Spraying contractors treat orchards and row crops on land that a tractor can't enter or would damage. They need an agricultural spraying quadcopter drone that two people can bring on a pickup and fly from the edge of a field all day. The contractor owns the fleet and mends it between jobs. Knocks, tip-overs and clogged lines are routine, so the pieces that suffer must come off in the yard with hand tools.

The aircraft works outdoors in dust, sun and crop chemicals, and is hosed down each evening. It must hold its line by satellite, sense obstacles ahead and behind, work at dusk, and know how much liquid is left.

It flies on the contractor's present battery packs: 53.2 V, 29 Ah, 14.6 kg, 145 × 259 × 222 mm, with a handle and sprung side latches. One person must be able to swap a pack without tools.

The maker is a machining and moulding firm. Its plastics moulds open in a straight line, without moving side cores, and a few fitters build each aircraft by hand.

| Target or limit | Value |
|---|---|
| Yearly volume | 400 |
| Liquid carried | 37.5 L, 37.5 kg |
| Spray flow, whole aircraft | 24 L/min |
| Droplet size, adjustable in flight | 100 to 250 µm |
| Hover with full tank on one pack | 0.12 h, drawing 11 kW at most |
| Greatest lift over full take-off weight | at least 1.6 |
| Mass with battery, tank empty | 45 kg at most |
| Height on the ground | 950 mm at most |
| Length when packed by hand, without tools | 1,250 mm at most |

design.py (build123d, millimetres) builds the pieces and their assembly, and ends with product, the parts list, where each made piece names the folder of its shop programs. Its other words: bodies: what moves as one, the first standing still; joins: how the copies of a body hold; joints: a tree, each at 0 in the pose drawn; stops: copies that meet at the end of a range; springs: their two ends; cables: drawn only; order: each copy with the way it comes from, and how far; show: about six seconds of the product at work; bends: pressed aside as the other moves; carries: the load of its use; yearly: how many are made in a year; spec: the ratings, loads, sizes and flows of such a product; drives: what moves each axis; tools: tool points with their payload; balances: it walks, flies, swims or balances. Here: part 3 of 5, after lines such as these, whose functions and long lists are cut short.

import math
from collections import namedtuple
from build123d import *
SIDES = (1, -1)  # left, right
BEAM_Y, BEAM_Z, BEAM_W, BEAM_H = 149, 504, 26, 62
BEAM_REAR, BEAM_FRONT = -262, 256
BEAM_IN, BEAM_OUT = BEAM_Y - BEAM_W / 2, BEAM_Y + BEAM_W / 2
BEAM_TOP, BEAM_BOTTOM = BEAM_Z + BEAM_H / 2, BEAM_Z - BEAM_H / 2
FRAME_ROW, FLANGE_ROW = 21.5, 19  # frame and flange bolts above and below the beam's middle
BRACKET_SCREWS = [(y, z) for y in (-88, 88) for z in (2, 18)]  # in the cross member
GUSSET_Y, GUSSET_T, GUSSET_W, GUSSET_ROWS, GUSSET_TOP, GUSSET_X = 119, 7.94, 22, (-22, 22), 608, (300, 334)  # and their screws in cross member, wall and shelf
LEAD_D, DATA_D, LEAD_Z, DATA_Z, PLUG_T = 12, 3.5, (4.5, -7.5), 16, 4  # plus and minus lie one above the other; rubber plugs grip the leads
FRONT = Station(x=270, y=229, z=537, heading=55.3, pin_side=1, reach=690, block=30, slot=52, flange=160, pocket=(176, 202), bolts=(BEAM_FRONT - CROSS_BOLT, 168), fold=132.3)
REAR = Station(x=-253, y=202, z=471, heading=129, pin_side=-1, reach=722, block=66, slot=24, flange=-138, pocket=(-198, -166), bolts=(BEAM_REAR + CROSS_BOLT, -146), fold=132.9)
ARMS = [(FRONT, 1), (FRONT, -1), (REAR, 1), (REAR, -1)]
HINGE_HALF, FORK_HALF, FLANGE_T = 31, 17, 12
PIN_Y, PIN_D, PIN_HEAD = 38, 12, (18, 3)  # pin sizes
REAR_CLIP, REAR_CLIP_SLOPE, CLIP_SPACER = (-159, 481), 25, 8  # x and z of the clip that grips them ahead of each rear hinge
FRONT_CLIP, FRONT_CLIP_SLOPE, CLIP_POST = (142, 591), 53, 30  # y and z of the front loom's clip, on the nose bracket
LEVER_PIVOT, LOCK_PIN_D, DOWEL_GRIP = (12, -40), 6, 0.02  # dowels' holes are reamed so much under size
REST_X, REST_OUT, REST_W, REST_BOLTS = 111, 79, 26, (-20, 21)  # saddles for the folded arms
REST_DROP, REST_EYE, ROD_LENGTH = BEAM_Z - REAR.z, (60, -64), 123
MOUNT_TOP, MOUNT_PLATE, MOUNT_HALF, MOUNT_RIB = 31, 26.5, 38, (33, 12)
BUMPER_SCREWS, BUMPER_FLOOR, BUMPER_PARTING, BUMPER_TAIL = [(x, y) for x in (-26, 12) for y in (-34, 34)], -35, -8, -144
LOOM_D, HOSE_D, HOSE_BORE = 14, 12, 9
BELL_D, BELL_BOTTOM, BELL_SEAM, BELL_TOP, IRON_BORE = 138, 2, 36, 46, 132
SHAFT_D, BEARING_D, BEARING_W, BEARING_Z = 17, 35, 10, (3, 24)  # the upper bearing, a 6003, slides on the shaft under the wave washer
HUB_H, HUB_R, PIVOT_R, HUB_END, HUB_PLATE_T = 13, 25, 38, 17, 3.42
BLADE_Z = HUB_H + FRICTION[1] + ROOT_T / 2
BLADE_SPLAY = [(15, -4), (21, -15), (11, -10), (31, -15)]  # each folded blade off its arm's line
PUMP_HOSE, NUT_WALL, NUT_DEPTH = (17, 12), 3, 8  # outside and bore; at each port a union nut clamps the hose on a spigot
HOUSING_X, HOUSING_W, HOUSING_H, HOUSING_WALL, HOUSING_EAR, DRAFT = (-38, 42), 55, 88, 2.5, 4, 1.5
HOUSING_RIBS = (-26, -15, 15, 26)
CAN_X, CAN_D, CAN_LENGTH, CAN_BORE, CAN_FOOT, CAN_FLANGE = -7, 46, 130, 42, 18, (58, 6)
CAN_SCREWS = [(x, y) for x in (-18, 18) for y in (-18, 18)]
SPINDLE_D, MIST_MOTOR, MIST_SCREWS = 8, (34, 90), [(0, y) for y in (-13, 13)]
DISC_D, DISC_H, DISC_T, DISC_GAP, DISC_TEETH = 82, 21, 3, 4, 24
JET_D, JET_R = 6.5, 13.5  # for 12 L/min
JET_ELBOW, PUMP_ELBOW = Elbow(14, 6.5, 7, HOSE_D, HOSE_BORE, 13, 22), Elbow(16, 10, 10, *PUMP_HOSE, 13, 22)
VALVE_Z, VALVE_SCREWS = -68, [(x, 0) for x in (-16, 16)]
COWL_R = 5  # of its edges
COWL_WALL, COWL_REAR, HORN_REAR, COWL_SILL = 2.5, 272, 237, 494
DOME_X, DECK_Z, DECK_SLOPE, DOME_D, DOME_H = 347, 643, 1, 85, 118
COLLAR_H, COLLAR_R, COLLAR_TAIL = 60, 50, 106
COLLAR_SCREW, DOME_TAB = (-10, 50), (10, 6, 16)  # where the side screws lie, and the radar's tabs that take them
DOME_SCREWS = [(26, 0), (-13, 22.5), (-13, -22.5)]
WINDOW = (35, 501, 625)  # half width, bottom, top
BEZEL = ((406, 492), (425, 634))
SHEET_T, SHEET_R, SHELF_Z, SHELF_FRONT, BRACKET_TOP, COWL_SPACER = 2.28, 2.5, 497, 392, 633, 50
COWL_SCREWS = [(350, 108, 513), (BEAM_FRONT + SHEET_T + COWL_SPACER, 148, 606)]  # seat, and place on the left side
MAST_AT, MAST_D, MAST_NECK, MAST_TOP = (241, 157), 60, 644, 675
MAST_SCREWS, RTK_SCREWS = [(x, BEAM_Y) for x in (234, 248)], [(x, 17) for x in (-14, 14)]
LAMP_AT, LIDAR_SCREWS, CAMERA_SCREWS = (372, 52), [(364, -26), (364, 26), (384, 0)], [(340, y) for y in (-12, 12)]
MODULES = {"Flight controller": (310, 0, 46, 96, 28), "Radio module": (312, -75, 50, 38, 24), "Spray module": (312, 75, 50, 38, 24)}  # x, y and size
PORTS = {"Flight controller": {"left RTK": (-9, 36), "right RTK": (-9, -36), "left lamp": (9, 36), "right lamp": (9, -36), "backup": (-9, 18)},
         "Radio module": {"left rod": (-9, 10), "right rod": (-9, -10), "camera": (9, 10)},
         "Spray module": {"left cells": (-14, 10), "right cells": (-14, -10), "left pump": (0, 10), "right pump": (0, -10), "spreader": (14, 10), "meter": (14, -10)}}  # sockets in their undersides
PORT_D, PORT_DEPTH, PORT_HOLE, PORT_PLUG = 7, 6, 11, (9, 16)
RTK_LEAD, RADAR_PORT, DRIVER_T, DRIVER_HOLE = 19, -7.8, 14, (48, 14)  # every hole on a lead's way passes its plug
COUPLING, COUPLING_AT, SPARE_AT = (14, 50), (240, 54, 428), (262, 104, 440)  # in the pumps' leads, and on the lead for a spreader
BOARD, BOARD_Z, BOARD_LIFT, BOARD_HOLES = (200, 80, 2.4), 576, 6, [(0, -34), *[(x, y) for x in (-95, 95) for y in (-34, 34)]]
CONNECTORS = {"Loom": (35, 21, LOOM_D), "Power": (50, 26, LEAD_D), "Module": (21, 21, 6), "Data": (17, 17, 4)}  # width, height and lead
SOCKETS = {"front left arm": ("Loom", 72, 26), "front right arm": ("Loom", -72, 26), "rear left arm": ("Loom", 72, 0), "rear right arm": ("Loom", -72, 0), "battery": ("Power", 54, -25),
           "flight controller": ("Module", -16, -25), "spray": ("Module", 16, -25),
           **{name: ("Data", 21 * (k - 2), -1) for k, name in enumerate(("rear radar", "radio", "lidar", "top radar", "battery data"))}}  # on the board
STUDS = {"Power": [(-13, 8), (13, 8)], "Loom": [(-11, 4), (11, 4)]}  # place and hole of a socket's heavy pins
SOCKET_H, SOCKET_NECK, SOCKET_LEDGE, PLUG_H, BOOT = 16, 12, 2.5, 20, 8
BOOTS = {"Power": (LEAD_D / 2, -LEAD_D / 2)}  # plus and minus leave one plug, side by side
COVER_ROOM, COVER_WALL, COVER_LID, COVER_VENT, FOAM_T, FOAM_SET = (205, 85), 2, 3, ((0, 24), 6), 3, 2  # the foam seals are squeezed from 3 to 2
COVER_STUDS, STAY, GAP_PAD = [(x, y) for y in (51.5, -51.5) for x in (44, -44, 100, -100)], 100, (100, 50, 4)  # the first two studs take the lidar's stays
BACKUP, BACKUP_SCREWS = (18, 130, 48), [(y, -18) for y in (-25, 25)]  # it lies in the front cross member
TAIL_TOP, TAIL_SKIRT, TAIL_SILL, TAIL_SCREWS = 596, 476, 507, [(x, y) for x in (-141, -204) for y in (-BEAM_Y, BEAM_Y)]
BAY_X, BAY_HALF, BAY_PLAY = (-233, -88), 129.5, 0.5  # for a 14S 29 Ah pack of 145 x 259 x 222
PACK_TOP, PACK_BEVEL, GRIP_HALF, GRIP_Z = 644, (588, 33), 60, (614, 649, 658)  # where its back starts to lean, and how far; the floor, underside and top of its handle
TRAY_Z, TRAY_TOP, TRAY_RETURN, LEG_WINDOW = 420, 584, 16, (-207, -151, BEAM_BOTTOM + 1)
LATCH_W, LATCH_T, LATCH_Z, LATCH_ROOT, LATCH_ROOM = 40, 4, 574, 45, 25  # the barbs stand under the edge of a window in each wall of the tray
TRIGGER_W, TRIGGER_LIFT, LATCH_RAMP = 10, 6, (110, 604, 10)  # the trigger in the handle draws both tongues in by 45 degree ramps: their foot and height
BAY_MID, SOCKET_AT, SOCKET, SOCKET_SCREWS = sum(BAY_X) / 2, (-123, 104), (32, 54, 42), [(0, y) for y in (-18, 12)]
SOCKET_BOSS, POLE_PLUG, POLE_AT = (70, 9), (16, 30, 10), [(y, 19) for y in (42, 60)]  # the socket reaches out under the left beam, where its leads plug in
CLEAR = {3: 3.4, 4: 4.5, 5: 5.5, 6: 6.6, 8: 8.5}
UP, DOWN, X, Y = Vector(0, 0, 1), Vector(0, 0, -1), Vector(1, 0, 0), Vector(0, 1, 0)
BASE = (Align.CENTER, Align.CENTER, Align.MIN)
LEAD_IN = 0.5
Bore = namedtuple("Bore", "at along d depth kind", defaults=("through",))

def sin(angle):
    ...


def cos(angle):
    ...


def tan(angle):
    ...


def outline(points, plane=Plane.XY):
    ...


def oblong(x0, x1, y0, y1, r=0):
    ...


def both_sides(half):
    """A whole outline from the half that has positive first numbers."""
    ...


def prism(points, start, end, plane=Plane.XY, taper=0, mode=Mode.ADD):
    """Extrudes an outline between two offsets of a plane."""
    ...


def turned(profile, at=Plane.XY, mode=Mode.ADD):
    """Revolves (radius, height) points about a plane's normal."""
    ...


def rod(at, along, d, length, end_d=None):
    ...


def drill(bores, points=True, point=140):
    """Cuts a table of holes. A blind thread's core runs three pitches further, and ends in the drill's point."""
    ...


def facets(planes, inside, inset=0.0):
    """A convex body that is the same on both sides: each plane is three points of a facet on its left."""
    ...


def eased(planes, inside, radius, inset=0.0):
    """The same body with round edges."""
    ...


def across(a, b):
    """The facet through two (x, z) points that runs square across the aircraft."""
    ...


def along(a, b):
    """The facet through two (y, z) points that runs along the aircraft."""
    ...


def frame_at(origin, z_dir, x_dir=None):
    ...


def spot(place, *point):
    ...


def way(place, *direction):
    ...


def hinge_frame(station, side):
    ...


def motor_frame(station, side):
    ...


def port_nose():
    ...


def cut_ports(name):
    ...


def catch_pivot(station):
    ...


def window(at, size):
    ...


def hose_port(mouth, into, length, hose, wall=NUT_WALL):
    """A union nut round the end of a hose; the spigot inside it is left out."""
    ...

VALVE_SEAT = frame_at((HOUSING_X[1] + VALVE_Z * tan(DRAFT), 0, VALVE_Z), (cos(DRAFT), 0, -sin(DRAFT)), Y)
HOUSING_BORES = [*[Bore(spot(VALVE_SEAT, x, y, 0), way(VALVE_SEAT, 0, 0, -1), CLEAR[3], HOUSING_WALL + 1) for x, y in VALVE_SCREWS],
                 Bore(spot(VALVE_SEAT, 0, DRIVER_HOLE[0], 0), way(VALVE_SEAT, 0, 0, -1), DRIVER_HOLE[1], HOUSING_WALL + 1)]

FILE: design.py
def housing_envelope():
    with BuildPart() as housing:
        prism(oblong(*HOUSING_X, -HOUSING_W / 2, HOUSING_W / 2, 8), 0, -HOUSING_H, taper=DRAFT)
        prism(oblong(BUMPER_SCREWS[0][0] - 7, BUMPER_SCREWS[-1][0] + 7, -41, 41, 7), 0, -HOUSING_EAR, taper=DRAFT)
        half = HOUSING_W / 2
        for x in HOUSING_RIBS:
            loft([outline(oblong(x - 1.4, x + 1.4, -half - 2, half + 2)), outline(oblong(x - 0.6, x + 0.6, -half, half), Plane.XY.offset(8 - HOUSING_H))], ruled=True)
    return housing.part


def make_atomiser_housing(drilled=True):
    """A cup that hangs under the motor mount and holds the atomiser's driver."""
    w = HOUSING_WALL
    with BuildPart() as housing:
        add(housing_envelope())
        prism(oblong(HOUSING_X[0] + w, HOUSING_X[1] - w, w - HOUSING_W / 2, HOUSING_W / 2 - w, 8 - w), 0, w - HOUSING_H, taper=DRAFT, mode=Mode.SUBTRACT)
        drill([*[Bore((x, y, 0), DOWN, CLEAR[4], HOUSING_EAR) for x, y in BUMPER_SCREWS], *[Bore((CAN_X + x, y, -HOUSING_H), UP, CLEAR[3], w) for x, y in CAN_SCREWS], Bore((CAN_X, 0, -HOUSING_H), UP, 20, w)])
        if drilled:
            drill(HOUSING_BORES)
    return housing.part


CAN = [(CAN_BORE / 2, 0), (CAN_FLANGE[0] / 2, 0), (CAN_FLANGE[0] / 2, -CAN_FLANGE[1]), (CAN_D / 2, -CAN_FLANGE[1]), (CAN_D / 2, 1 - CAN_LENGTH), (CAN_D / 2 - 1, -CAN_LENGTH), (7, -CAN_LENGTH),
       (7, CAN_FOOT - CAN_LENGTH), (CAN_BORE / 2, CAN_FOOT - CAN_LENGTH)]
JET_Z = CAN_FOOT / 2 - CAN_LENGTH
CAN_BORES = [*[Bore((x, y, 0), DOWN, 3, CAN_FLANGE[1] + 1, "tap through") for x, y in CAN_SCREWS], *[Bore((x, y, -CAN_LENGTH), UP, CLEAR[3], CAN_FOOT + 1) for x, y in MIST_SCREWS],
             Bore((JET_R, 0, -CAN_LENGTH), UP, JET_D, CAN_FOOT / 2 - 1, "blind"), Bore((CAN_D / 2, 0, JET_Z), -X, JET_ELBOW.thread, JET_ELBOW.length + 0.5, "tap")]


def make_atomiser_can():
    """Its foot carries the motor, and is drilled as the jet that feeds the disc."""
    with BuildPart() as can:
        turned(CAN)
        drill(CAN_BORES)
    return can.part


DISC_FLOOR, SPINDLE_FLAT = DISC_T - DISC_H, 3.2


def make_atomiser_disc():
    """The teeth on its rim break the film into drops. A flat in its hub takes the spindle's."""
    with BuildPart() as disc:
        turned([(0, 0), (6.8, 0, 0.5), (7.3, DISC_FLOOR, 2), (DISC_D / 2 - 0.1, DISC_FLOOR), (DISC_D / 2, -DISC_H), (0, -DISC_H)])
        with BuildSketch(Plane.XY.offset(DISC_FLOOR)):
            with PolarLocations(DISC_D / 2 - 2, DISC_TEETH):
                Rectangle(3, 6)
        extrude(amount=4, taper=3)
        with BuildSketch():
            Circle(SPINDLE_D / 2 + 0.2)
            with Locations((SPINDLE_FLAT + 0.2, 0)):
                Rectangle(4, 10, align=(Align.MIN, Align.CENTER), mode=Mode.SUBTRACT)
        extrude(amount=DISC_FLOOR, taper=0.6, mode=Mode.SUBTRACT)
        Hole(CLEAR[4] / 2)
    return disc.part


MIST_BORES = [Bore((x, y, 0), UP, 3, 8, "tap") for x, y in MIST_SCREWS]
SPINDLE_OUT = CAN_FOOT + DISC_GAP - DISC_FLOOR
SPINDLE_BORES = [Bore((0, 0, -SPINDLE_OUT), UP, 4, 9, "tap")]


def make_mist_motor():
    d, length = MIST_MOTOR
    with BuildPart() as motor:
        turned([(SPINDLE_D / 2 + 0.03, -CAN_FOOT), (6.95, -CAN_FOOT), (6.95, 0), (d / 2, 0), (d / 2, length, 2), (0, length), (0, length - 3), (SPINDLE_D / 2 + 0.03, length - 3), (SPINDLE_D / 2 + 0.03, length - 12),
                (9, length - 12), (9, 10), (SPINDLE_D / 2 + 0.03, 10)])
        drill(MIST_BORES, points=False)
    return motor.part


def make_mist_rotor():
    length, r = MIST_MOTOR[1], SPINDLE_D / 2 - 0.01
    with BuildPart() as rotor:
        turned([(0, -SPINDLE_OUT), (r - 0.4, -SPINDLE_OUT), (r, 0.4 - SPINDLE_OUT), (r, 10.1), (8.5, 10.1), (8.5, length - 12.1), (r, length - 12.1), (r, length - 4), (0, length - 4)])
        prism(oblong(SPINDLE_FLAT, 5, -4, 4), -SPINDLE_OUT, 1 - CAN_FOOT - DISC_GAP, mode=Mode.SUBTRACT)
        drill(SPINDLE_BORES, points=False)
    return rotor.part

def make_elbow(elbow):
    r, mouth = elbow.thread / 2, Vector(elbow.reach, 0, elbow.rise)
    with BuildPart() as fitting:
        turned([(0, -elbow.length), (r - 0.8, -elbow.length), (r, 0.8 - elbow.length), (r, 0), (r + 1.5, 0), (r + 1.5, elbow.rise + r + 1.5, 3), (0, elbow.rise + r + 1.5)])
        add(rod(mouth, -X, 2 * r + 1, elbow.reach))
        hose_port(mouth, -X, NUT_DEPTH + 3, elbow.hose)
        drill([Bore((0, 0, -elbow.length), UP, elbow.bore, elbow.length + elbow.rise + elbow.bore / 2 + 1.5), Bore(mouth, -X, elbow.hose_bore, elbow.reach - 1)])
    return fitting.part


VALVE_PORTS = [(0, y, 22) for y in (26, -28)]


def make_spray_valve():
    with BuildPart() as valve:
        prism(oblong(-21, 21, -14, 14, 3), 0, 3)
        prism(oblong(-11, 11, -14, 14, 3), 3, 33)
        for port, into in zip(VALVE_PORTS, (-Y, Y)):
            hose_port(port, into, 16, HOSE_D)
        drill([Bore(VALVE_PORTS[1], Y, HOSE_BORE, 55), *[Bore((x, y, 3), DOWN, CLEAR[3], 4) for x, y in VALVE_SCREWS]])
    return valve.part


DRIVER_BORES = [Bore((x, y, -HOUSING_WALL), DOWN, 3, 7, "tap") for x, y in VALVE_SCREWS]


def make_atomiser_driver():
    with BuildPart() as driver:
        prism(oblong(-18.5, 18.5, -10, 38, 2), -HOUSING_WALL, -HOUSING_WALL - DRIVER_T)
        cut_ports("Atomiser driver")
        drill(DRIVER_BORES, points=False)
    return driver.part


# ---------------------------------------------------------------- nose, tail and battery

DECK = Pos(DOME_X, 0, DECK_Z) * Rot(0, DECK_SLOPE, 0)  # the floor between the cowl's horns
COWL_FLOOR = across((COWL_REAR, 458), (350, 470))
SHOULDER = [((272, 168, 460), (272, 165, 600), (345, 163, 470)), ((348, 161, 470), (386, 90, 494), (340, 160, 597)), ((272, 161, 626), (272, 100, 643), (330, 100, 639)),
            ((302, 160, 624), (338, 160, 597), (380, 92, 590)), across((385, 500), (386, 600)), across((272, 638), (400, 630))]
CREST = [((230, 106, 640), (230, 78, 694), (335, 100, 640)), ((230, 108, 500), (230, 108, 640), (400, 99, 640)), across((230, 694), (375, 684)), across((375, 684), (404, 658)), across((404, 658), (421, 622)),
         across((421, 622), (403, 494)), ((420, 80, 622), (402, 80, 494), (392, 99, 622)), ((374, 75, 684), (336, 100, 642), (420, 80, 622))]
BLEND = [((379, 99, 510), (390, 99, 615), (355, 134, 597)), ((390, 99, 615), (355, 134, 597), (335, 99, 652)), ((272, 99, 660), (335, 99, 652), (272, 128, 635)), across((389, 0), (389, 1)),
         across((272, 668), (400, 660)), across((0, 515), (1, 515)), ((272, 142, 500), (272, 142, 600), (345, 138, 500))]  # the sweep from shoulder to crest
BEZEL_FACETS = [across(*BEZEL), ((405, 47, 492), (424, 47, 634), (380, 53, 560)), across((424, 0), (424, 1)), across((425, 631), (412, 641)), across((412, 641), (300, 643))]
TROUGH = [across((DOME_X, DECK_Z), (DOME_X + 100, DECK_Z - 100 * tan(DECK_SLOPE))), ((230, 56, 645), (230, 60, 700), (430, 59.5, 641))]
FRONT_GROOVE = [across((414, 640), (394, 494)), ((390, 57, 500), (390, 57, 600), (430, 61, 600))]
COWL_ARCH = both_sides([(134, 440), (134, 472), (120, COWL_SILL + 3, 10), (70, COWL_SILL + 3), (66, COWL_SILL), (0, COWL_SILL)])[:-1] + [(-134, 440)]


def cowl_body(inset):
    """The cowl's skin, or with its wall as inset the room inside."""
    with BuildPart() as body:
        add(eased(SHOULDER, (300, 0, 550), COWL_R, inset))
        add(eased(CREST, (300, 0, 600), COWL_R, inset))
        add(facets(BLEND, (300, 0, 600), inset))
        add(facets(TROUGH, (300, 0, 700), -inset), mode=Mode.SUBTRACT)
        add(facets(FRONT_GROOVE, (440, 0, 560), -inset), mode=Mode.SUBTRACT)
        add(facets(BEZEL_FACETS + [across((375, 0), (375, 1))], (395, 0, 560), inset))
        add(facets([COWL_FLOOR, across((HORN_REAR, 0), (HORN_REAR, 1))], (300, 0, 600), -2 * inset), mode=Mode.INTERSECT)
        for x, y, z in COWL_SCREWS:
            for side in SIDES:
                start, d = (x, 9 + 2 * 2) if inset else (x + COWL_WALL, 9)
                add(rod((start, side * y, z), X, d, 50, d + 1.8), mode=Mode.SUBTRACT)
    return body.part


COWL_BORES = [Bore(spot(DECK, x, y, 0), way(DECK, 0, 0, -1), d, COWL_WALL + 1) for x, y, d in [(x, y, CLEAR[4]) for x, y in DOME_SCREWS] + [(-45, 0, 14)]]


def make_nose_cowl(drilled=True):
    half, low, high = WINDOW
    with BuildPart() as cowl:
        add(cowl_body(0))
        add(cowl_body(COWL_WALL), mode=Mode.SUBTRACT)
        prism([(HORN_REAR - 5, 440), (COWL_REAR, 440), (COWL_REAR, 632), (HORN_REAR - 5, 640)], -200, 200, Plane.XZ, mode=Mode.SUBTRACT)
        for side in SIDES:
            prism(oblong(HORN_REAR - 5, COWL_REAR, side * 112, side * 200), 600, 700, mode=Mode.SUBTRACT)
        prism([(COWL_REAR - 1, FRONT.z - 11), (COWL_REAR + 13, FRONT.z - 9, 6), (COWL_REAR + 13, FRONT.z + 15, 6), (COWL_REAR - 1, FRONT.z + 17)], -200, 200, Plane.XZ, mode=Mode.SUBTRACT)  # for the front looms
        prism(COWL_ARCH, 330, 440, Plane.YZ, mode=Mode.SUBTRACT)
        prism(oblong(-half - 0.7, half + 0.7, low - 0.7, high + 0.7, 3), 390, 430, Plane.YZ, taper=1, mode=Mode.SUBTRACT)
        for side in SIDES:
            prism([(side * 84, 618), (side * 89, 613), (side * 89, 583), (side * 84, 578)], 392, 420, Plane.YZ, taper=0.7, mode=Mode.SUBTRACT)
            drill([Bore((x, side * y, z), X, CLEAR[4], COWL_WALL + 1) for x, y, z in COWL_SCREWS])
        if drilled:
            drill(COWL_BORES)
    return cowl.part


def collar_body(inset):
    def section(z, r, nose):
        r -= inset
        return outline([(inset - COLLAR_TAIL + z * tan(DRAFT), -r, 6 - inset), (nose + r, -r, r - 0.5), (nose + r, r, r - 0.5), (inset - COLLAR_TAIL + z * tan(DRAFT), r, 6 - inset)], Plane.XY.offset(z))

    with BuildPart() as body:
        top = COLLAR_H - inset
        loft([section(0, COLLAR_R + 5, 9), section(top, COLLAR_R + 5 - 5 * top / COLLAR_H, 9 - 9 * top / COLLAR_H)], ruled=True)
    return body.part


TAB_FACE = COLLAR_R - COWL_WALL
COLLAR_SEATS = [frame_at((COLLAR_SCREW[0], side * (COLLAR_R + 5 - 5 * COLLAR_SCREW[1] / COLLAR_H), COLLAR_SCREW[1]), (0, side * COLLAR_H, 5)) for side in SIDES]
COLLAR_BORES = [Bore((0, 0, COLLAR_H), DOWN, 25, COWL_WALL + 1), *[Bore(seat.position, way(seat, 0, 0, -1), CLEAR[4], COWL_WALL + 2) for seat in COLLAR_SEATS]]


def dome_tab(side, grown=0):
    x, (width, thick, length) = COLLAR_SCREW[0], DOME_TAB
    return oblong(x - width / 2 - grown, x + width / 2 + grown, side * (TAB_FACE - thick - grown), side * TAB_FACE)


def make_dome_collar(drilled=True):
    with BuildPart() as collar:
        add(collar_body(0))
        add(collar_body(COWL_WALL), mode=Mode.SUBTRACT)
        for side in SIDES:  # a slot for the radar's tab, and a pad for it to lie on
            prism(dome_tab(side, 0.3), COLLAR_H - COWL_WALL, COLLAR_H, mode=Mode.SUBTRACT)
            prism(oblong(COLLAR_SCREW[0] - 4, COLLAR_SCREW[0] + 4, side * TAB_FACE, side * (TAB_FACE + 2)), COLLAR_H - COWL_WALL, COLLAR_SCREW[1] - 5, taper=0.6)
        drill([Bore((x, y, COLLAR_H), DOWN, CLEAR[4], COWL_WALL) for x, y in DOME_SCREWS])
        if drilled:
            drill(COLLAR_BORES)
    return collar.part


TOP_RADAR_BORES = [*[Bore((x, y, 0), UP, 4, 10, "tap") for x, y in DOME_SCREWS],
                   *[Bore(spot(seat, 0, 0, -3) - UP * COLLAR_H, way(seat, 0, 0, -1), 4, DOME_TAB[1] + 1, "tap through") for seat in COLLAR_SEATS]]


def make_top_radar():
    r = DOME_D / 2
    with BuildPart() as radar:
        turned([(0, 0), (COLLAR_R - 1, 0), (COLLAR_R - 1, 10, 2), (r, 20, 6), (r, DOME_H, r - 0.5), (0, DOME_H)])
        turned([(0, 6), (4.05, 6), (4.05, 30), (r - 3, 30), (r - 3, DOME_H - 3, r - 3.5), (0, DOME_H - 3)], mode=Mode.SUBTRACT)
        for side in SIDES:
            prism(dome_tab(side), 1, -DOME_TAB[2])
        cut_ports("Top radar")
        drill([*TOP_RADAR_BORES, Bore((0, 0, 0), UP, 2, 6)], points=False)  # the last is its breather
    return radar.part


def mast_body(inset):
    """The origin is on the antenna's axis, level with the beam's top."""
    neck, top, y = MAST_NECK - BEAM_TOP, MAST_TOP - BEAM_TOP, BEAM_Y - MAST_AT[1]
    with BuildPart() as body:
        turned([(0, neck + inset), (MAST_D / 2 - 0.7 - inset, neck + inset, 3.5 - inset), (MAST_D / 2 - inset, top), (0, top)])
        loft([outline(oblong(inset - 13.5, 13.5 - inset, y - 9 + inset, y + 9 - inset, 4 - inset), Plane.XY.offset(inset)),
              outline(oblong(inset - 14.8, 14.8 - inset, y - 11 + inset, y + 12 - inset, 4 - inset), Plane.XY.offset(neck + 2 * inset + 0.5))], ruled=True)
    return body.part


MAST_BORES = [Bore((x - MAST_AT[0], y - MAST_AT[1], 0), UP, CLEAR[4], COWL_WALL + 1) for x, y in MAST_SCREWS]


def make_antenna_mast(drilled=True):
    neck = MAST_NECK - BEAM_TOP
    with BuildPart() as mast:
        add(mast_body(0))
        add(mast_body(COWL_WALL), mode=Mode.SUBTRACT)
        drill([*[Bore((x, y, neck), UP, CLEAR[3], COWL_WALL) for x, y in RTK_SCREWS], Bore((0, RTK_LEAD, neck), UP, PORT_HOLE, COWL_WALL)])
        if drilled:
            drill(MAST_BORES)
    return mast.part


RTK_FOOT = MAST_NECK + COWL_WALL - MAST_TOP
RTK_BORES = [Bore((x, y, RTK_FOOT), UP, 3, 7, "tap") for x, y in RTK_SCREWS]


def make_rtk_antenna():
    with BuildPart() as antenna:
        turned([(0, RTK_FOOT), (25.5, RTK_FOOT), (25.5, 0.1), (MAST_D / 2, 0.1), (MAST_D / 2, 5, 1.5), (24.5, 6), (23, 41, 4), (0, 41)])
        drill(RTK_BORES, points=False)
    return antenna.part


ROD_EAR = REST_W / 2 + 4
ROD_BORES = [Bore((0, 0, -REST_W / 2), DOWN, 4, 4, "tap through")]


def make_rod_antenna():
    """It hangs along -Y from a fork that straddles the arm rest's tip."""
    with BuildPart() as antenna:
        prism(oblong(-6, 6, -13, 5, 3), -ROD_EAR, ROD_EAR)
        prism(oblong(-7, 7, -7.5, 6), -REST_W / 2, REST_W / 2, mode=Mode.SUBTRACT)
        turned([(0, 10), (9, 10), (9, 24, 2), (6, 26), (5, ROD_LENGTH, 2), (0, ROD_LENGTH)], Plane((0, 0, 0), z_dir=-Y))
        drill([*ROD_BORES, Bore((0, 0, ROD_EAR), DOWN, CLEAR[4], 4)])
    return antenna.part


BRACKET_X, EAR_X, EAR_SPAN = BEAM_FRONT, COWL_SCREWS[0][0], (96, 118)
SHELF_UNDER = SHELF_Z - SHEET_T
WALL_X, SHELF_HALF, GUSSET_FRONT = BRACKET_X + SHEET_T, GUSSET_Y + 5, BRACKET_X + SHEET_T + GUSSET_W
SHELF = both_sides([(0, SHELF_FRONT), (44, SHELF_FRONT, 4), (70, 378, 4), (EAR_SPAN[0] - 3, 352), (EAR_SPAN[0] - 3, EAR_X - 7.5), (EAR_SPAN[0], EAR_X - 7.5), (EAR_SPAN[0], EAR_X - SHEET_T - SHEET_R),
                    (EAR_SPAN[1], EAR_X - SHEET_T - SHEET_R), (EAR_SPAN[1], EAR_X - 7.5), (SHELF_HALF, EAR_X - 10), (SHELF_HALF, GUSSET_FRONT + 3, 3), (110, GUSSET_FRONT + 3), (100, BRACKET_X + 14),
                    (100, WALL_X + SHEET_R)])
BACK_WALL = both_sides([(100, SHELF_Z + SHEET_R), (100, SHELF_Z + 9), (SHELF_HALF, SHELF_Z + 20, 4), (SHELF_HALF, 556), (155, 592, 4), (155, 614, 4), (128, 614), (108, BRACKET_TOP, 4)])
EAR_TOP, EAR_HOLE = COWL_SCREWS[0][2] + 9, (*COWL_SCREWS[0][1:], 5.4)
EAR = [(EAR_SPAN[0], SHELF_Z + SHEET_R), (EAR_SPAN[1], SHELF_Z + SHEET_R), (EAR_SPAN[1], EAR_TOP, 4), (EAR_SPAN[0], EAR_TOP, 4)]
MODULE_SCREWS = [(x + step * (length / 2 - 6), y) for x, y, length, width, height in MODULES.values() for step in (-1, 1)]
LAMP_SCREWS = [(LAMP_AT[0] + step, side * LAMP_AT[1]) for side in SIDES for step in (-6, 4)]
PORT_AT = {name: (MODULES[module][0] + x, MODULES[module][1] + y) for module, ports in PORTS.items() for name, (x, y) in ports.items()}
SHELF_HOLES = [*[(x, y, CLEAR[4]) for x, y in LIDAR_SCREWS], *[(x, y, CLEAR[3]) for x, y in CAMERA_SCREWS + MODULE_SCREWS + LAMP_SCREWS], *[(x, y, PORT_HOLE) for x, y in PORT_AT.values()],
               *[(x, side * GUSSET_Y, CLEAR[4]) for x in GUSSET_X for side in SIDES]]
WALL_STUDS = [(side * y, z) for y, z in (COWL_SCREWS[1][1:], FRONT_CLIP) for side in SIDES]
WALL_HOLES = [*[(y, BEAM_Z + z, CLEAR[4]) for y, z in BRACKET_SCREWS], *[(y, BOARD_Z + z, 4.2) for y, z in BOARD_HOLES], *[(y, BOARD_Z + z, 3) for y, z in COVER_STUDS],
              *[(y, z, 4) for y, z in WALL_STUDS], *[(side * GUSSET_Y, z, CLEAR[4]) for z in (BEAM_Z + GUSSET_ROWS[1], GUSSET_TOP) for side in SIDES]]


def bend(plane, corner, toward, start, end):
    """A right-angle bend of the sheet: corner is the outer one, toward the signs of the way to its centre."""
    r = SHEET_R + SHEET_T
    (x, y), (u, v) = corner, toward
    return prism([(x, y + v * r), (x, y, r), (x + u * r, y), (x + u * r, y + v * SHEET_T), (x + u * SHEET_T, y + v * SHEET_T, SHEET_R), (x + u * SHEET_T, y + v * r)], start, end, plane)


def make_nose_bracket():
    """A back wall that shuts and cools the board's box, a shelf for modules and sensors, and two ears for the cowl.."""
    with BuildPart() as bracket:
        prism([(x, y, *r) for y, x, *r in SHELF], SHELF_UNDER, SHELF_Z)
        bend(Plane.XZ, (BRACKET_X, SHELF_UNDER), (1, 1), -100, 100)
        prism(BACK_WALL, BRACKET_X, BRACKET_X + SHEET_T, Plane.YZ)
        for side in SIDES:
            y0, y1 = (side * y for y in EAR_SPAN)
            bend(Plane.XZ, (EAR_X, SHELF_UNDER), (-1, 1), y0, y1)
            prism([(side * y, *p) for y, *p in EAR], EAR_X - SHEET_T, EAR_X, Plane.YZ)
            drill([Bore((EAR_X, side * EAR_HOLE[0], EAR_HOLE[1]), -X, EAR_HOLE[2], SHEET_T)])
        drill([*[Bore((x, y, SHELF_Z), DOWN, d, SHEET_T) for x, y, d in SHELF_HOLES], *[Bore((BRACKET_X, y, z), X, d, SHEET_T) for y, z, d in WALL_HOLES]])
    return bracket.part


GUSSET = [(BRACKET_X, BEAM_BOTTOM + 2), (GUSSET_FRONT + 6, BEAM_BOTTOM + 2, 20), (GUSSET_X[1] + 7, SHELF_UNDER - 14, 3), (GUSSET_X[1] + 7, SHELF_UNDER), (GUSSET_FRONT, SHELF_UNDER, 2), (GUSSET_FRONT, BEAM_TOP, 20),
          (WALL_X + 14, GUSSET_TOP + 7, 3), (WALL_X, GUSSET_TOP + 7), (WALL_X, SHELF_Z + 5), (BRACKET_X, SHELF_Z + 5)]
GUSSET_BORES = [*[Bore((x, 0, BEAM_Z + z), X, 4, 11, "tap") for x, z in zip((BRACKET_X, WALL_X), GUSSET_ROWS)], Bore((WALL_X, 0, GUSSET_TOP), X, 4, 9, "tap"), *[Bore((x, 0, SHELF_UNDER), DOWN, 4, 9, "tap") for x in GUSSET_X]]


def make_nose_gusset():
    """Ties wall and shelf to the cross member. With the lidar's stays it puts the shelf's first mode at about 100 Hz and the cowl's at 70."""
    with BuildPart() as gusset:
        prism(GUSSET, -GUSSET_T / 2, GUSSET_T / 2, Plane.XZ)
        drill(GUSSET_BORES)
    return gusset.part


def make_distribution_board():
    with BuildPart() as board:
        with BuildSketch():
            Rectangle(*BOARD[:2])
            with Locations(BOARD_HOLES):
                Circle(1.6, mode=Mode.SUBTRACT)
        extrude(amount=BOARD[2])
        drill([Bore((x + u, y, 0), UP, d, BOARD[2]) for kind, x, y in SOCKETS.values() for u, d in STUDS.get(kind, ())])
    return board.part


def make_arm_fuse():
    """A cartridge in its two soldered clips, drawn as one."""
    with BuildPart() as fuse:
        add(rod((-19, 0, 6.4), X, 10.4, 38))
        for end in SIDES:
            prism(oblong(end * 9, end * 21, -6, 6), 0, 8)
    return fuse.part


def neck_of(kind, grown=0):
    """Width, height and corner radius of a socket's neck."""
    return (*[size - 2 * (SOCKET_LEDGE - grown) for size in CONNECTORS[kind][:2]], 2)


def keyed(kind, grown=0):
    x, y = (size / 2 for size in neck_of(kind, grown)[:2])
    return [(-x, -y, 2), (x, -y, 2), (x, y - 3), (x - 3, y), (-x, y, 2)]


def make_board_socket(kind):
    """It stands on the board, and its ledge seals against the cover's inside.."""
    with BuildPart() as socket:
        prism(window((0, 0), (*CONNECTORS[kind][:2], 3)), 0, SOCKET_H)
        chamfer(prism(keyed(kind), SOCKET_H, SOCKET_H + SOCKET_NECK).edges().group_by(Axis.Z)[-1], LEAD_IN)
    return socket.part


def plug_mouth(kind):
    """Where the lead leaves its plug, and which way: the thick ones go sideways."""
    width, height, lead = CONNECTORS[kind]
    middle = SOCKET_H + SOCKET_NECK + PLUG_H / 2
    return (Vector(width / 2 + BOOT, 0, middle), X) if lead >= LEAD_D else (Vector(0, 0, middle + BOOT), UP)


def make_board_plug(kind):
    (width, height, lead), (mouth, out), top = CONNECTORS[kind], plug_mouth(kind), SOCKET_H + SOCKET_NECK
    with BuildPart() as plug:
        prism(window((0, 0), (width, height, 3)), SOCKET_H + FOAM_SET + COVER_LID + 0.5, top + PLUG_H / (1 if out == X else 2))
        prism(keyed(kind, -DOWEL_GRIP), SOCKET_H, top, mode=Mode.SUBTRACT)  # its seal grips the neck
        for y in BOOTS.get(kind, [0]):
            add(rod(mouth + Y * y, -out, lead + 2, BOOT, lead + (1.5 if y else 5)))
    return plug.part


COVER_TOP, COVER_SEAT = BOARD_LIFT - SHEET_T + BOARD[2] + SOCKET_H + FOAM_SET, FOAM_SET + COVER_WALL  # its lid's inside, and the nuts' seat, from the wall
COVER_FLANGE = window((0, 0), (*[size + 8 for size in COVER_ROOM], 7))
COVER_GASKET = (COVER_FLANGE, [((0, 0), (*COVER_ROOM, 3))])
SOCKET_SEAL = (window((0, 0), (BOARD[0] - 12, BOARD[1] + 1, 3)), [*[((x, y), neck_of(kind)) for kind, x, y in SOCKETS.values()], (COVER_VENT[0], 2 * COVER_VENT[1])])
COVER_BORES = [Bore((*COVER_VENT[0], COVER_TOP + COVER_LID), DOWN, COVER_VENT[1], COVER_LID + 1)]


def cover_room():
    with BuildPart() as room:
        prism(window((0, 0), (*COVER_ROOM, 3)), FOAM_SET, COVER_TOP, taper=1)
    return room.part


def make_board_cover(drilled=True):
    """With the bracket's wall and two foam seals it shuts the board in against spray and the hose. Its feet set the seals' squeeze.."""
    with BuildPart() as cover:
        prism(COVER_FLANGE, FOAM_SET, COVER_SEAT)
        prism(window((0, 0), (*[size + 2 * COVER_WALL for size in COVER_ROOM], 3 + COVER_WALL)), FOAM_SET, COVER_TOP + COVER_LID, taper=1)
        for x, y in COVER_STUDS:
            prism(window((x, y - math.copysign(2, y)), (9, 13, 4)), FOAM_SET, COVER_SEAT)
            add(rod((x, y, 0), UP, 8, FOAM_SET))
        add(cover_room(), mode=Mode.SUBTRACT)
        for kind, x, y in SOCKETS.values():
            prism(window((x, y), neck_of(kind, 0.3)), COVER_TOP, COVER_TOP + COVER_LID, taper=-1, mode=Mode.SUBTRACT)
        drill([Bore((x, y, 0), UP, CLEAR[3] + 0.2, COVER_SEAT) for x, y in COVER_STUDS])
        if drilled:
            drill(COVER_BORES)
    return cover.part


def make_gap_pad():
    with BuildPart() as pad:
        Box(*GAP_PAD, align=BASE)
    return pad.part


def make_lead_plug():
    """A flat on its nose keys it.."""
    d, length = PORT_PLUG
    with BuildPart() as plug:
        turned([(0, -length), (2.8, -length), (d / 2, 5 - length), (d / 2, 0), (0, 0)])
        add(port_nose())
        drill([Bore((0, 0, PORT_DEPTH), DOWN, 4, PORT_DEPTH + length)])
    return plug.part


def make_lead_coupling():
    """Plug and socket are drawn mated, as one, simplified. It hangs along -Z."""
    r, length = COUPLING[0] / 2, COUPLING[1]
    with BuildPart() as coupling:
        turned([(0, 0), (3, 0), (r - 1.5, -10), (r - 1.5, -18), (r, -19), (r, -30), (r - 1.5, -31), (r - 1.5, 10 - length), (3, -length), (0, -length)])
    return coupling.part


def module_bores(name):
    return [Bore((step * (MODULES[name][2] / 2 - 6), 0, 0), UP, 3, 7, "tap") for step in (-1, 1)]


def make_module(name):
    """A sealed unit in a finned case.."""
    length, width, height = MODULES[name][2:]
    with BuildPart() as module:
        prism(oblong(-length / 2, length / 2, -width / 2, width / 2, 4), 0, height)
        with BuildSketch(Plane.XY.offset(height)):
            with GridLocations(0, 6, 1, int(width / 6) - 2):
                Rectangle(length - 16, 3.5)
        extrude(amount=-5, mode=Mode.SUBTRACT)
        cut_ports(name)
        drill(module_bores(name), points=False)
    return module.part


BACKUP_BORES = [Bore((0, y, z), -X, 3, 7, "tap") for y, z in BACKUP_SCREWS]


def make_backup_battery():
    with BuildPart() as pack:
        prism(oblong(-BACKUP[1] / 2, BACKUP[1] / 2, -BACKUP[2] / 2, BACKUP[2] / 2, 4), 0, -BACKUP[0], Plane.YZ)
        drill(BACKUP_BORES, points=False)
    return pack.part


STAY_END, STAY_AT = WALL_X + COVER_SEAT + STAY, [(y, BOARD_Z + z) for y, z in COVER_STUDS[:2]]
LIDAR_BORES = [Bore((x, y, SHELF_Z), UP, 4, 9, "tap") for x, y in LIDAR_SCREWS]


def make_lidar():
    def front(z, back):
        (x0, z0), (x1, z1) = BEZEL
        return x0 + (x1 - x0) * (z - z0) / (z1 - z0) - back, z

    half, low, high = WINDOW
    with BuildPart() as lidar:
        prism([(356, SHELF_Z), front(SHELF_Z, 4), front(high + 3, 4), (362, high + 3, 4)], -half - 3, half + 3, Plane.XZ)
        prism([front(low + 0.8, 5), front(low + 0.8, 0.5), front(high - 0.8, 0.5), front(high - 0.8, 5)], 0.8 - half, half - 0.8, Plane.XZ)
        for y, z in STAY_AT:  # ears for the stays
            prism([(y + out * y / abs(y), z + up, *r) for out, up, *r in ((-10, -16), (5, -4, 3), (5, 5, 4), (-10, 5, 4))], STAY_END, STAY_END + 4, Plane.YZ)
        drill([*LIDAR_BORES, *[Bore((STAY_END, y, z), X, CLEAR[3], 4) for y, z in STAY_AT]], points=False)
    return lidar.part


CAMERA_BORES = [Bore((x, y, SHELF_UNDER), DOWN, 3, 7, "tap") for x, y in CAMERA_SCREWS]


def make_camera():
    with BuildPart() as camera:
        prism([(333, SHELF_UNDER), (347, SHELF_UNDER), (352, 470), (333, 460)], -20, 20, Plane.XZ)
        prism(oblong(-27, 27, 438, 474, 5), 336, 368, Plane.YZ)
        for side in SIDES:
            prism([(340, 478), (358, 478, 3), (366, 464, 6), (362, 446, 6), (340, 446, 3)], side * 27, side * 32, Plane.XZ)
            add(rod((353, side * 32, 458), Y * side, 7, 2, 5))
            prism(oblong(side * 17, side * 21, 444, 466, 1.5), 368, 372, Plane.YZ)
        turned([(0, 368), (14, 368), (12, 374), (7, 374), (0, 377)], Plane((0, 0, 455), z_dir=X))
        drill(CAMERA_BORES, points=False)
    return camera.part


LAMP_BORES = [Bore((x - LAMP_AT[0], 0, 0), DOWN, 3, 7, "tap") for x, y in LAMP_SCREWS[:2]]


def make_lamp():
    with BuildPart() as lamp:
        prism(oblong(-11, 9, -8, 8), 0, -10)
        prism(oblong(-15, 15, -40, -8, 4), -12, 10, Plane.YZ)
        for y in (-5.5, 5.5):
            for z in (-29.5, -18.5):
                add(rod((10, y, z), -X, 9.5, 3, 4), mode=Mode.SUBTRACT)
        for y in (-12, 12):
            for z in (-37, -11):
                add(rod((10, y, z), X, 3.4, 1, 2.6))
        drill(LAMP_BORES, points=False)
    return lamp.part


TAIL_FACETS = [along((181, TAIL_SKIRT), (175.7, 575)), along((175.7, 578), (163, TAIL_TOP)), across((0, TAIL_TOP), (1, TAIL_TOP)), across((-272, TAIL_SKIRT), (-267.4, 562)), across((-267.4, 562), (-216, TAIL_TOP)),
               ((-263, 181, TAIL_SKIRT), (-272, 167, TAIL_SKIRT), (-259, 176, 570)), across((-87.5, TAIL_SKIRT), (-94, TAIL_TOP))]


def tail_body(inset):
    with BuildPart() as body:
        add(eased(TAIL_FACETS, (-180, 0, 540), COWL_R, inset))
        split(bisect_by=Plane.XY.offset(TAIL_SKIRT - inset))
        for x, y in TAIL_SCREWS:
            z, d = (BEAM_TOP, 13) if inset else (BEAM_TOP + COWL_WALL, 9)
            add(rod((x, y, z), UP, d, 70, d + 2.5), mode=Mode.SUBTRACT)
    return body.part


def make_tail_cover():
    with BuildPart() as cover:
        add(tail_body(0))
        add(tail_body(COWL_WALL), mode=Mode.SUBTRACT)
        prism(oblong(BAY_X[0] - 4, -70, -BEAM_IN - 1.2, BEAM_IN + 1.2, 5), TAIL_TOP - 38, TAIL_TOP + 1, taper=0.6, mode=Mode.SUBTRACT)
        prism(oblong(-280, -260, 470, TAIL_SILL), -190, 190, Plane.XZ, mode=Mode.SUBTRACT)
        for side in SIDES:  # the hinge bases come through the skirt, outside the screws' wells
            prism([(-265, 470), (-264.5, TAIL_SILL), (-263.5, 538), (-252, 552), (-213.5, 552), (-204, 538), (-200, 470)], side * (BEAM_OUT - 3), side * 190, Plane.XZ, mode=Mode.SUBTRACT)
        x, z = REAR_CLIP
        prism([(x - 6, 470), (x - 5.5, z + 5.5, 4), (x + 5.5, z + 5.5, 4), (x + 6, 470)], -190, 190, Plane.XZ, mode=Mode.SUBTRACT)
        prism([(-131, 470), (-127, 578), (-80, 578), (-80, 470)], -190, 190, Plane.XZ, mode=Mode.SUBTRACT)
        drill([Bore((x, y, BEAM_TOP), UP, CLEAR[4], COWL_WALL) for x, y in TAIL_SCREWS])
    return cover.part


TRAY_IN, TRAY_FLAT, TRAY_FOOT = BEAM_IN - SHEET_T, BEAM_IN - SHEET_T - SHEET_R, TRAY_Z + SHEET_T + SHEET_R
TRAY_ENDS = (BAY_X[0] - BAY_PLAY - SHEET_T, BAY_X[1] + BAY_PLAY + SHEET_T)  # the outer faces of the returns
TRAY_X = (TRAY_ENDS[0] + SHEET_T + SHEET_R, TRAY_ENDS[1] - SHEET_T - SHEET_R)
TRAY_BENDS, RETURN_FOOT = [(TRAY_X[0], LEG_WINDOW[0]), (LEG_WINDOW[1], TRAY_X[1])], TRAY_FOOT + 8
TRAY_WALL = [(TRAY_X[0], TRAY_FOOT), (LEG_WINDOW[0], TRAY_FOOT), (LEG_WINDOW[0], LEG_WINDOW[2], 3), (LEG_WINDOW[1], LEG_WINDOW[2], 3), (LEG_WINDOW[1], TRAY_FOOT), (TRAY_X[1], TRAY_FOOT),
             (TRAY_X[1], TRAY_TOP), (TRAY_X[0], TRAY_TOP)]
TRAY_LIP = [(TRAY_FLAT, RETURN_FOOT), (BEAM_IN - TRAY_RETURN, RETURN_FOOT, 4), (BEAM_IN - TRAY_RETURN, TRAY_TOP, 4), (TRAY_FLAT, TRAY_TOP)]
TRAY_FLOOR = both_sides([(TRAY_FLAT, TRAY_X[0]), (TRAY_FLAT, LEG_WINDOW[0]), (TRAY_FLAT - 4, LEG_WINDOW[0], 2), (TRAY_FLAT - 4, LEG_WINDOW[1], 2), (TRAY_FLAT, LEG_WINDOW[1]), (TRAY_FLAT, TRAY_X[1])])
TRAY_HOLES = [(SOCKET_AT[0] + x, SOCKET_AT[1] + y, CLEAR[5]) for x, y in SOCKET_SCREWS]
TRAY_SIDE_HOLES = [*[(REAR.bolts[1], BEAM_Z + z, CLEAR[6]) for z in (-FLANGE_ROW, FLANGE_ROW)], (-REST_X, BEAM_Z - REST_BOLTS[1], CLEAR[4])]
FLOOR_WINDOWS = [oblong(TRAY_X[0] + 18, x, *span, 8) for x, span in ((TRAY_X[1] - 18, (-108, -36)), (TRAY_X[1] - 18, (-22, 56)), (SOCKET_AT[0] - 24, (70, 108)))]
WALL_WINDOWS = [oblong(TRAY_X[0] + 15, -162, 488, 538, 8), oblong(-130, TRAY_X[1] - 15, 512, 570, 6), oblong(TRAY_X[0] + 15, -194, 548, 570, 6)]
SOCKET_WINDOW = oblong(SOCKET_AT[0] - SOCKET[0] / 2 - 1, SOCKET_AT[0] + SOCKET[0] / 2 + 1, TRAY_Z + SHEET_T + SOCKET_BOSS[1] - 1, TRAY_Z + SHEET_T + SOCKET[2] + 1, 2)
LATCH_WINDOW = oblong(BAY_MID - LATCH_W / 2 - 3, BAY_MID + LATCH_W / 2 + 3, LATCH_Z - 24, LATCH_Z, 1.5)
SIDE_WINDOWS = [LATCH_WINDOW, SOCKET_WINDOW, *WALL_WINDOWS]


def make_battery_tray():
    """Hangs between the beams. Its walls and their returns guide the battery all the way down, and take its latches.."""
    with BuildPart() as tray:
        prism([(x, y, *r) for y, x, *r in TRAY_FLOOR], TRAY_Z, TRAY_Z + SHEET_T)
        for side in SIDES:
            for span in TRAY_BENDS:
                bend(Plane.YZ, (side * BEAM_IN, TRAY_Z), (-side, 1), *span)
            prism(TRAY_WALL, -side * BEAM_IN, -side * TRAY_IN, Plane.XZ)
            for x, inward in zip(TRAY_ENDS, (1, -1)):
                bend(Plane.XY, (x, side * BEAM_IN), (inward, -side), RETURN_FOOT, TRAY_TOP)
                prism([(side * y, *p) for y, *p in TRAY_LIP], x, x + inward * SHEET_T, Plane.YZ)
            for opening in SIDE_WINDOWS:
                prism(opening, -side * BEAM_IN, -side * TRAY_IN, Plane.XZ, mode=Mode.SUBTRACT)
            drill([Bore((x, side * BEAM_IN, z), -Y * side, d, SHEET_T) for x, z, d in TRAY_SIDE_HOLES])
        for opening in FLOOR_WINDOWS:
            prism(opening, TRAY_Z, TRAY_Z + SHEET_T, mode=Mode.SUBTRACT)
        drill([Bore((x, y, TRAY_Z), UP, d, SHEET_T) for x, y, d in TRAY_HOLES])
    return tray.part


SOCKET_BORES = [Bore((x, y, 0), UP, 5, 10, "tap") for x, y in SOCKET_SCREWS]
POLE_SEATS = [frame_at((SOCKET[0] / 2, y, z), -X, Y) for y, z in POLE_AT]


def pole_nose():
    with BuildPart() as nose:
        chamfer(Cylinder(POLE_PLUG[2] / 2, POLE_PLUG[0], align=BASE).edges().sort_by(Axis.Z)[-1], 1)
        split(bisect_by=Plane.YZ.offset(POLE_PLUG[2] / 2 - 1), keep=Keep.BOTTOM)
    return nose.part


def make_pole_plug():
    """Slim enough to be drawn through the beam and its grommet.."""
    r, length = POLE_PLUG[0] / 2, POLE_PLUG[1]
    with BuildPart() as plug:
        turned([(0, -length), (r - 1, -length), (r, 8 - length), (r, 0), (0, 0)])
        add(pole_nose())
    return plug.part


def make_battery_socket():
    (length, width, height), (reach, under) = SOCKET, SOCKET_BOSS
    with BuildPart() as socket:
        chamfer(prism(oblong(-length / 2, length / 2, -width / 2, width / 2, 5), 0, height).edges().group_by(Axis.Z)[-1], 3)
        prism(oblong(-length / 2, length / 2, under, height - 3, 3), 0, -reach, Plane.XZ)
        for y in (-9, 9):
            add(rod((0, y, height), UP, 14, BAY_PLAY))  # its floating blades are drawn as pads that touch the pack
        add([pole * pole_nose() for pole in POLE_SEATS], mode=Mode.SUBTRACT)
        cut_ports("Battery socket")
        drill(SOCKET_BORES, points=False)
    return socket.part


PACK_FOOT = TRAY_Z + SHEET_T
IN_PACK = Plane((0, 0, -PACK_FOOT), Y, X)  # across the battery, with heights from the floor
TONGUE_ROOT, TONGUE_BACK, TONGUE_TOP = LATCH_Z - LATCH_ROOT, BAY_HALF - LATCH_T, LATCH_RAMP[1] + LATCH_RAMP[2] + LATCH_T
YOKE_Z, TRIGGER_TOP = (LATCH_RAMP[1] - 20, LATCH_RAMP[1] - 12), GRIP_Z[1] - TRIGGER_LIFT

def make_battery():
    """Ribbed for air, with a handle, a tapered foot, and on each side two guide ribs and a sprung latch. The origin is the middle of its foot."""
    half, barb, rib, w, slot = (BAY_X[1] - BAY_X[0]) / 2, LATCH_Z - 0.2, TRAY_IN - BAY_PLAY, LATCH_W / 2, TRIGGER_W / 2 + 0.3
    (knee, lean), (well, under, top), (y, z, rise) = PACK_BEVEL, GRIP_Z, LATCH_RAMP
    with BuildPart() as battery:
        loft([outline(oblong(5 - half, half - 5, 3 - BAY_HALF, BAY_HALF - 3, 3)), outline(oblong(-half, half, -BAY_HALF, BAY_HALF, 3), Plane.XY.offset(15))])
        prism(oblong(-half, half, -BAY_HALF, BAY_HALF, 3), 15, knee - PACK_FOOT)
        prism([(-half, knee), (half, knee), (half, PACK_TOP, 4), (lean - half, PACK_TOP, 8)], -BAY_HALF, BAY_HALF, Plane((0, 0, -PACK_FOOT), X, -Y))
        prism(both_sides([(GRIP_HALF + 18, PACK_TOP - 2), (GRIP_HALF + 6, top, 8)]), -12, 12, IN_PACK)
        prism(oblong(-GRIP_HALF, GRIP_HALF, well, under, 3), -32, 32, IN_PACK, mode=Mode.SUBTRACT)
        for at in range(-100, 101, 25):
            prism(oblong(-half - 1, 3 - half, at - 4, at + 4), 20, knee - PACK_FOOT - 8, mode=Mode.SUBTRACT)
        for x in (9 - half, half - 9):
            prism(both_sides([(BAY_HALF - 3, PACK_FOOT + 2), (rib, PACK_FOOT + 22), (rib, knee), (BAY_HALF - 3, knee)]), x - 3, x + 3, IN_PACK)
        prism(oblong(-TONGUE_BACK + 1, TONGUE_BACK - 1, YOKE_Z[0], YOKE_Z[1] + TRIGGER_LIFT + 0.5), -slot, slot, IN_PACK, mode=Mode.SUBTRACT)
        for side in SIDES:
            prism(oblong(side * (TONGUE_BACK - LATCH_ROOM), side * (BAY_HALF + 1), TONGUE_ROOT, TONGUE_TOP + 3), -w - 2, w + 2, IN_PACK, mode=Mode.SUBTRACT)
            prism(oblong(side * (GRIP_HALF - 10.3), side * (GRIP_HALF - 3.7), YOKE_Z[0], well + 1), -slot, slot, IN_PACK, mode=Mode.SUBTRACT)
            tongue = [(TONGUE_BACK, TONGUE_ROOT), (BAY_HALF, TONGUE_ROOT), (BAY_HALF, barb - 20), (BEAM_IN, barb - 3), (BEAM_IN, barb), (BAY_HALF, barb), (BAY_HALF, TONGUE_TOP), (TONGUE_BACK, TONGUE_TOP)]
            hook = [(TONGUE_BACK, TONGUE_TOP), (y, TONGUE_TOP), (y, z), (y + rise, z + rise), (TONGUE_BACK, z + rise)]
            for shape, width in ((tongue, w), (hook, TRIGGER_W / 2)):
                prism([(side * u, v) for u, v in shape], -width, width, IN_PACK)
        (length, width, height), x = SOCKET, SOCKET_AT[0] - BAY_MID
        pocket = oblong(x - length / 2 - 1, x + length / 2 + 1, SOCKET_AT[1] - width / 2 - 1, BAY_HALF + 6, 5)  # wider than the guides' play; the contacts float
        prism(pocket, 0, height + BAY_PLAY, mode=Mode.SUBTRACT)
        prism(pocket, 3, 0, taper=-30, mode=Mode.SUBTRACT)
    return battery.part


def make_battery_trigger():
    """The fingers that take the handle lift it, and it draws both barbs 3 mm in before the pack leaves its seat. The tongues push it back."""
    (y, z, rise), (low, high) = LATCH_RAMP, YOKE_Z
    with BuildPart() as trigger:
        lug = [(y + 4, low), (y + 4, z + 1), (y + 1.5, z + 1.4, 0.8), (y - 4, z - 6), (y - 4, high)]
        prism(both_sides([*lug, (GRIP_HALF - 4, high), (GRIP_HALF - 4, TRIGGER_TOP, 2)]), -TRIGGER_W / 2, TRIGGER_W / 2, IN_PACK)
        prism(oblong(10 - GRIP_HALF, GRIP_HALF - 10, high, TRIGGER_TOP - 5), -TRIGGER_W, TRIGGER_W, IN_PACK, mode=Mode.SUBTRACT)
    return trigger.part


# ---------------------------------------------------------------- standard parts

def make_screw(standard, d, length):
    """ISO 4762 cap screw or ISO 7380 button screw."""
    with BuildPart() as screw:
        if standard == "ISO4762":
            r, h, key = {3: 2.75, 4: 3.5, 5: 4.25, 6: 5}[d], d, {3: 2.5, 4: 3, 5: 4, 6: 5}[d]
            head = [(r, 0), (r, 0.9 * h), (r - 0.1 * h, h), (0, h)]
        else:
            r, h, key = {3: 2.85, 4: 3.8, 5: 4.75, 6: 5.25, 8: 7}[d], 0.55 * d, {3: 2, 4: 2.5, 5: 3, 6: 4, 8: 5}[d]
            head = [(r, 0), (r, 0.15 * h), (0.9 * r, 0.4 * h), (0.45 * r, h), (0, h)]
        turned([(0, -length), (0.39 * d, -length), (d / 2, 0.11 * d - length), (d / 2, 0), *head])
        with BuildSketch(Plane.XY.offset(h)):
            RegularPolygon(key / 2, 6, major_radius=False)
        extrude(amount=-0.45 * d, mode=Mode.SUBTRACT)
    return screw.part


def make_lock_nut(d):
    flats, metal, height = {3: (5.5, 2.4, 4), 4: (7, 3.2, 5), 5: (8, 4.7, 6.2)}[d]
    with BuildPart() as nut:
        with BuildSketch():
            RegularPolygon(flats / 2, 6, major_radius=False)
        extrude(amount=metal)
        turned([(0, metal), (0.47 * flats, metal), (0.4 * flats, height), (0, height)])
        Hole(d / 2)
    return nut.part


def make_dowel(d, length):
    with BuildPart() as dowel:
        turned([(0, 0), (0.4 * d, 0), (d / 2, 0.1 * d), (d / 2, length - 0.1 * d), (0.4 * d, length), (0, length)])
    return dowel.part


def spacer_bores(d, length):
    return [Bore((0, 0, 0), UP, d, 10, "tap"), Bore((0, 0, length), DOWN, d, 10, "tap")]


def make_clinch_nut():
    with BuildPart() as nut:
        turned([(2, -0.9), (2.7, -0.9), (2.7, 0), (3.95, 0), (3.95, 2), (2, 2)])
    return nut.part


def make_hex_spacer(d, length):
    with BuildPart() as spacer:
        with BuildSketch():
            RegularPolygon({3: 5.5, 4: 7}[d] / 2, 6, major_radius=False)
        extrude(amount=length)
        drill(spacer_bores(d, length), points=False)
    return spacer.part


def make_stud(d, length):
    with BuildPart() as stud_:
        turned([(0, 0), (d / 2, 0), (d / 2, length - 0.5), (0.39 * d, length), (0, length)])
    return stud_.part


def make_grommet(hole, length):
    """Pushed in from the side of its flange."""
    r = hole / 2
    with BuildPart() as grommet:
        turned([(r - 1.2, -length), (r - 0.3, -length), (r + 0.2, 1 - length), (r + 0.2, 0), (r + 2, 0), (r + 2, 1.6, 0.7), (r - 1.2, 1.6, 0.7)])
    return grommet.part


def make_bearing_ring(bore, width, inner):
    """The row of balls is drawn as a ridge on the inner ring."""
    r = bore / 2 + 2.7 + 0.1 * (not inner)
    low, high = (width / 2 + way_ * (2.5 + 0.1 * (not inner)) for way_ in (-1, 1))
    seat = (bore if inner else BEARING_D) / 2
    with BuildPart() as ring:
        turned([(seat, 0), (r, 0), (r, low), (r + 0.6, low), (r + 0.6, high), (r, high), (r, width), (seat, width)])
    return ring.part


def make_o_ring(bore, cord):
    with BuildPart() as ring:
        Torus((bore + cord) / 2, cord / 2)
    return ring.part


# ---------------------------------------------------------------- where the copies lie

SCREWS = {
    "Frame bolt, thread lock": ("ISO4762", 6, 50), "Flange bolt, thread lock": ("ISO7380", 6, 40), "Leg screw, thread lock": ("ISO4762", 6, 14), "Leg bolt": ("ISO7380", 5, 40),
    "Tee lug bolt": ("ISO4762", 4, 16), "Tee leg bolt": ("ISO4762", 4, 40), "Tee tube bolt": ("ISO4762", 4, 35), "Radar clamp screw, thread lock": ("ISO4762", 4, 16), "Rest bolt": ("ISO7380", 4, 40), "Rest screw": ("ISO7380", 4, 16),
    "Rod antenna screw, nylon patch": ("ISO7380", 4, 35), "Guard screw, thread lock": ("ISO7380", 3, 6), "Fold pin screw, thread lock": ("ISO7380", 6, 12), "Clamp screw, thread lock": ("ISO4762", 5, 20),
    "Motor screw, thread lock": ("ISO4762", 5, 12), "Controller screw, thread lock": ("ISO4762", 4, 12), "Retainer screw, thread lock": ("ISO7380", 8, 16), "Hub screw, thread lock": ("ISO4762", 5, 14),
    "Pivot bolt, thread lock": ("ISO7380", 8, 35), "Bumper screw, thread lock": ("ISO4762", 4, 60), "Can screw, thread lock": ("ISO4762", 3, 8), "Mist motor screw, thread lock": ("ISO4762", 3, 25), "Valve screw, nylon patch": ("ISO4762", 3, 12),
    "Disc screw, thread lock": ("ISO7380", 4, 10), "Manifold screw, nylon patch": ("ISO4762", 5, 35), "Pump screw, nylon patch": ("ISO4762", 4, 16), "Meter screw, nylon patch": ("ISO4762", 5, 14), "Cell screw, thread lock": ("ISO7380", 4, 10),
    "Mast screw, nylon patch": ("ISO4762", 4, 8), "Antenna screw, nylon patch": ("ISO4762", 3, 8), "Bracket screw, thread lock": ("ISO7380", 4, 8), "Board screw, thread lock": ("ISO4762", 3, 8), "Module screw, thread lock": ("ISO4762", 3, 8),
    "Backup screw, nylon patch": ("ISO4762", 3, 12), "Lidar screw, thread lock": ("ISO7380", 4, 10), "Dome screw, nylon patch": ("ISO4762", 4, 70), "Cowl screw, nylon patch": ("ISO7380", 4, 10), "Tail screw, nylon patch": ("ISO4762", 4, 8), "Socket screw, thread lock": ("ISO7380", 5, 10),
    "Lever pin screw, thread lock": ("ISO7380", 4, 8), "Gusset bolt, thread lock": ("ISO4762", 4, 16), "Gusset screw, thread lock": ("ISO7380", 4, 10), "Stay screw, thread lock": ("ISO4762", 3, 12),
    "Collar screw, nylon patch": ("ISO7380", 4, 8), "Guide screw, thread lock": ("ISO7380", 3, 8), "Front clip screw, thread lock": ("ISO7380", 4, 10), "Rear clip screw, thread lock": ("ISO7380", 4, 20)}

HINGES, MOTORS = [hinge_frame(*arm) for arm in ARMS], [motor_frame(*arm) for arm in ARMS]
BELLS = [motor * Pos(0, 0, MOUNT_TOP) for motor in MOTORS]
HUB_TURN = [90 + sum(splay) / 2 for splay in BLADE_SPLAY]
ROTORS = [bell * Rot(0, 0, turn) for bell, turn in zip(BELLS, HUB_TURN)]
HUBS = [rotor * Pos(0, 0, BELL_TOP) for rotor in ROTORS]
PIVOTS = [hub * Pos(x, 0, 0) for hub in HUBS for x in (-PIVOT_R, PIVOT_R)]
BLADE_TURN = [180 + each - turn for splay, turn in zip(BLADE_SPLAY, HUB_TURN) for each in splay]
BLADES = [pivot * Pos(0, 0, BLADE_Z) * Rot(0, 0, turn) for pivot, turn in zip(PIVOTS, BLADE_TURN)]
CATCHES = [hinge * Pos(*catch_pivot(station), 0) for hinge, (station, side) in zip(HINGES, ARMS)]
UPRIGHT_PINS = [frame_at(spot(hinge, 0, PIN_Y, 0), UP, X) for hinge in HINGES]
FRONT_CLIPS = [frame_at((WALL_X + CLIP_POST, side * FRONT_CLIP[0], FRONT_CLIP[1]), X, (0, -side * sin(FRONT_CLIP_SLOPE), -cos(FRONT_CLIP_SLOPE))) for side in SIDES]
REAR_CLIPS = [frame_at((REAR_CLIP[0], side * (BEAM_OUT + FLANGE_T + CLIP_SPACER), REAR_CLIP[1]), Y * side, (-sin(REAR_CLIP_SLOPE), 0, -cos(REAR_CLIP_SLOPE))) for side in SIDES]
HOUSINGS = [motor * Pos(0, 0, BUMPER_FLOOR) for motor in MOTORS[2:]]
CANS = [housing * Pos(CAN_X, 0, -HOUSING_H) for housing in HOUSINGS]
SPINDLES = [can * Pos(0, 0, CAN_FOOT - CAN_LENGTH) for can in CANS]
DISCS = [can * Pos(0, 0, -CAN_LENGTH - DISC_GAP) for can in CANS]
VALVES = [housing * VALVE_SEAT for housing in HOUSINGS]
CORNERS = [(end, side) for end in (1, -1) for side in SIDES]
BEAM_ENDS = [frame_at((x, side * BEAM_Y, BEAM_Z), X, Y) for x in (BEAM_FRONT - PLUG_T, BEAM_REAR) for side in SIDES]
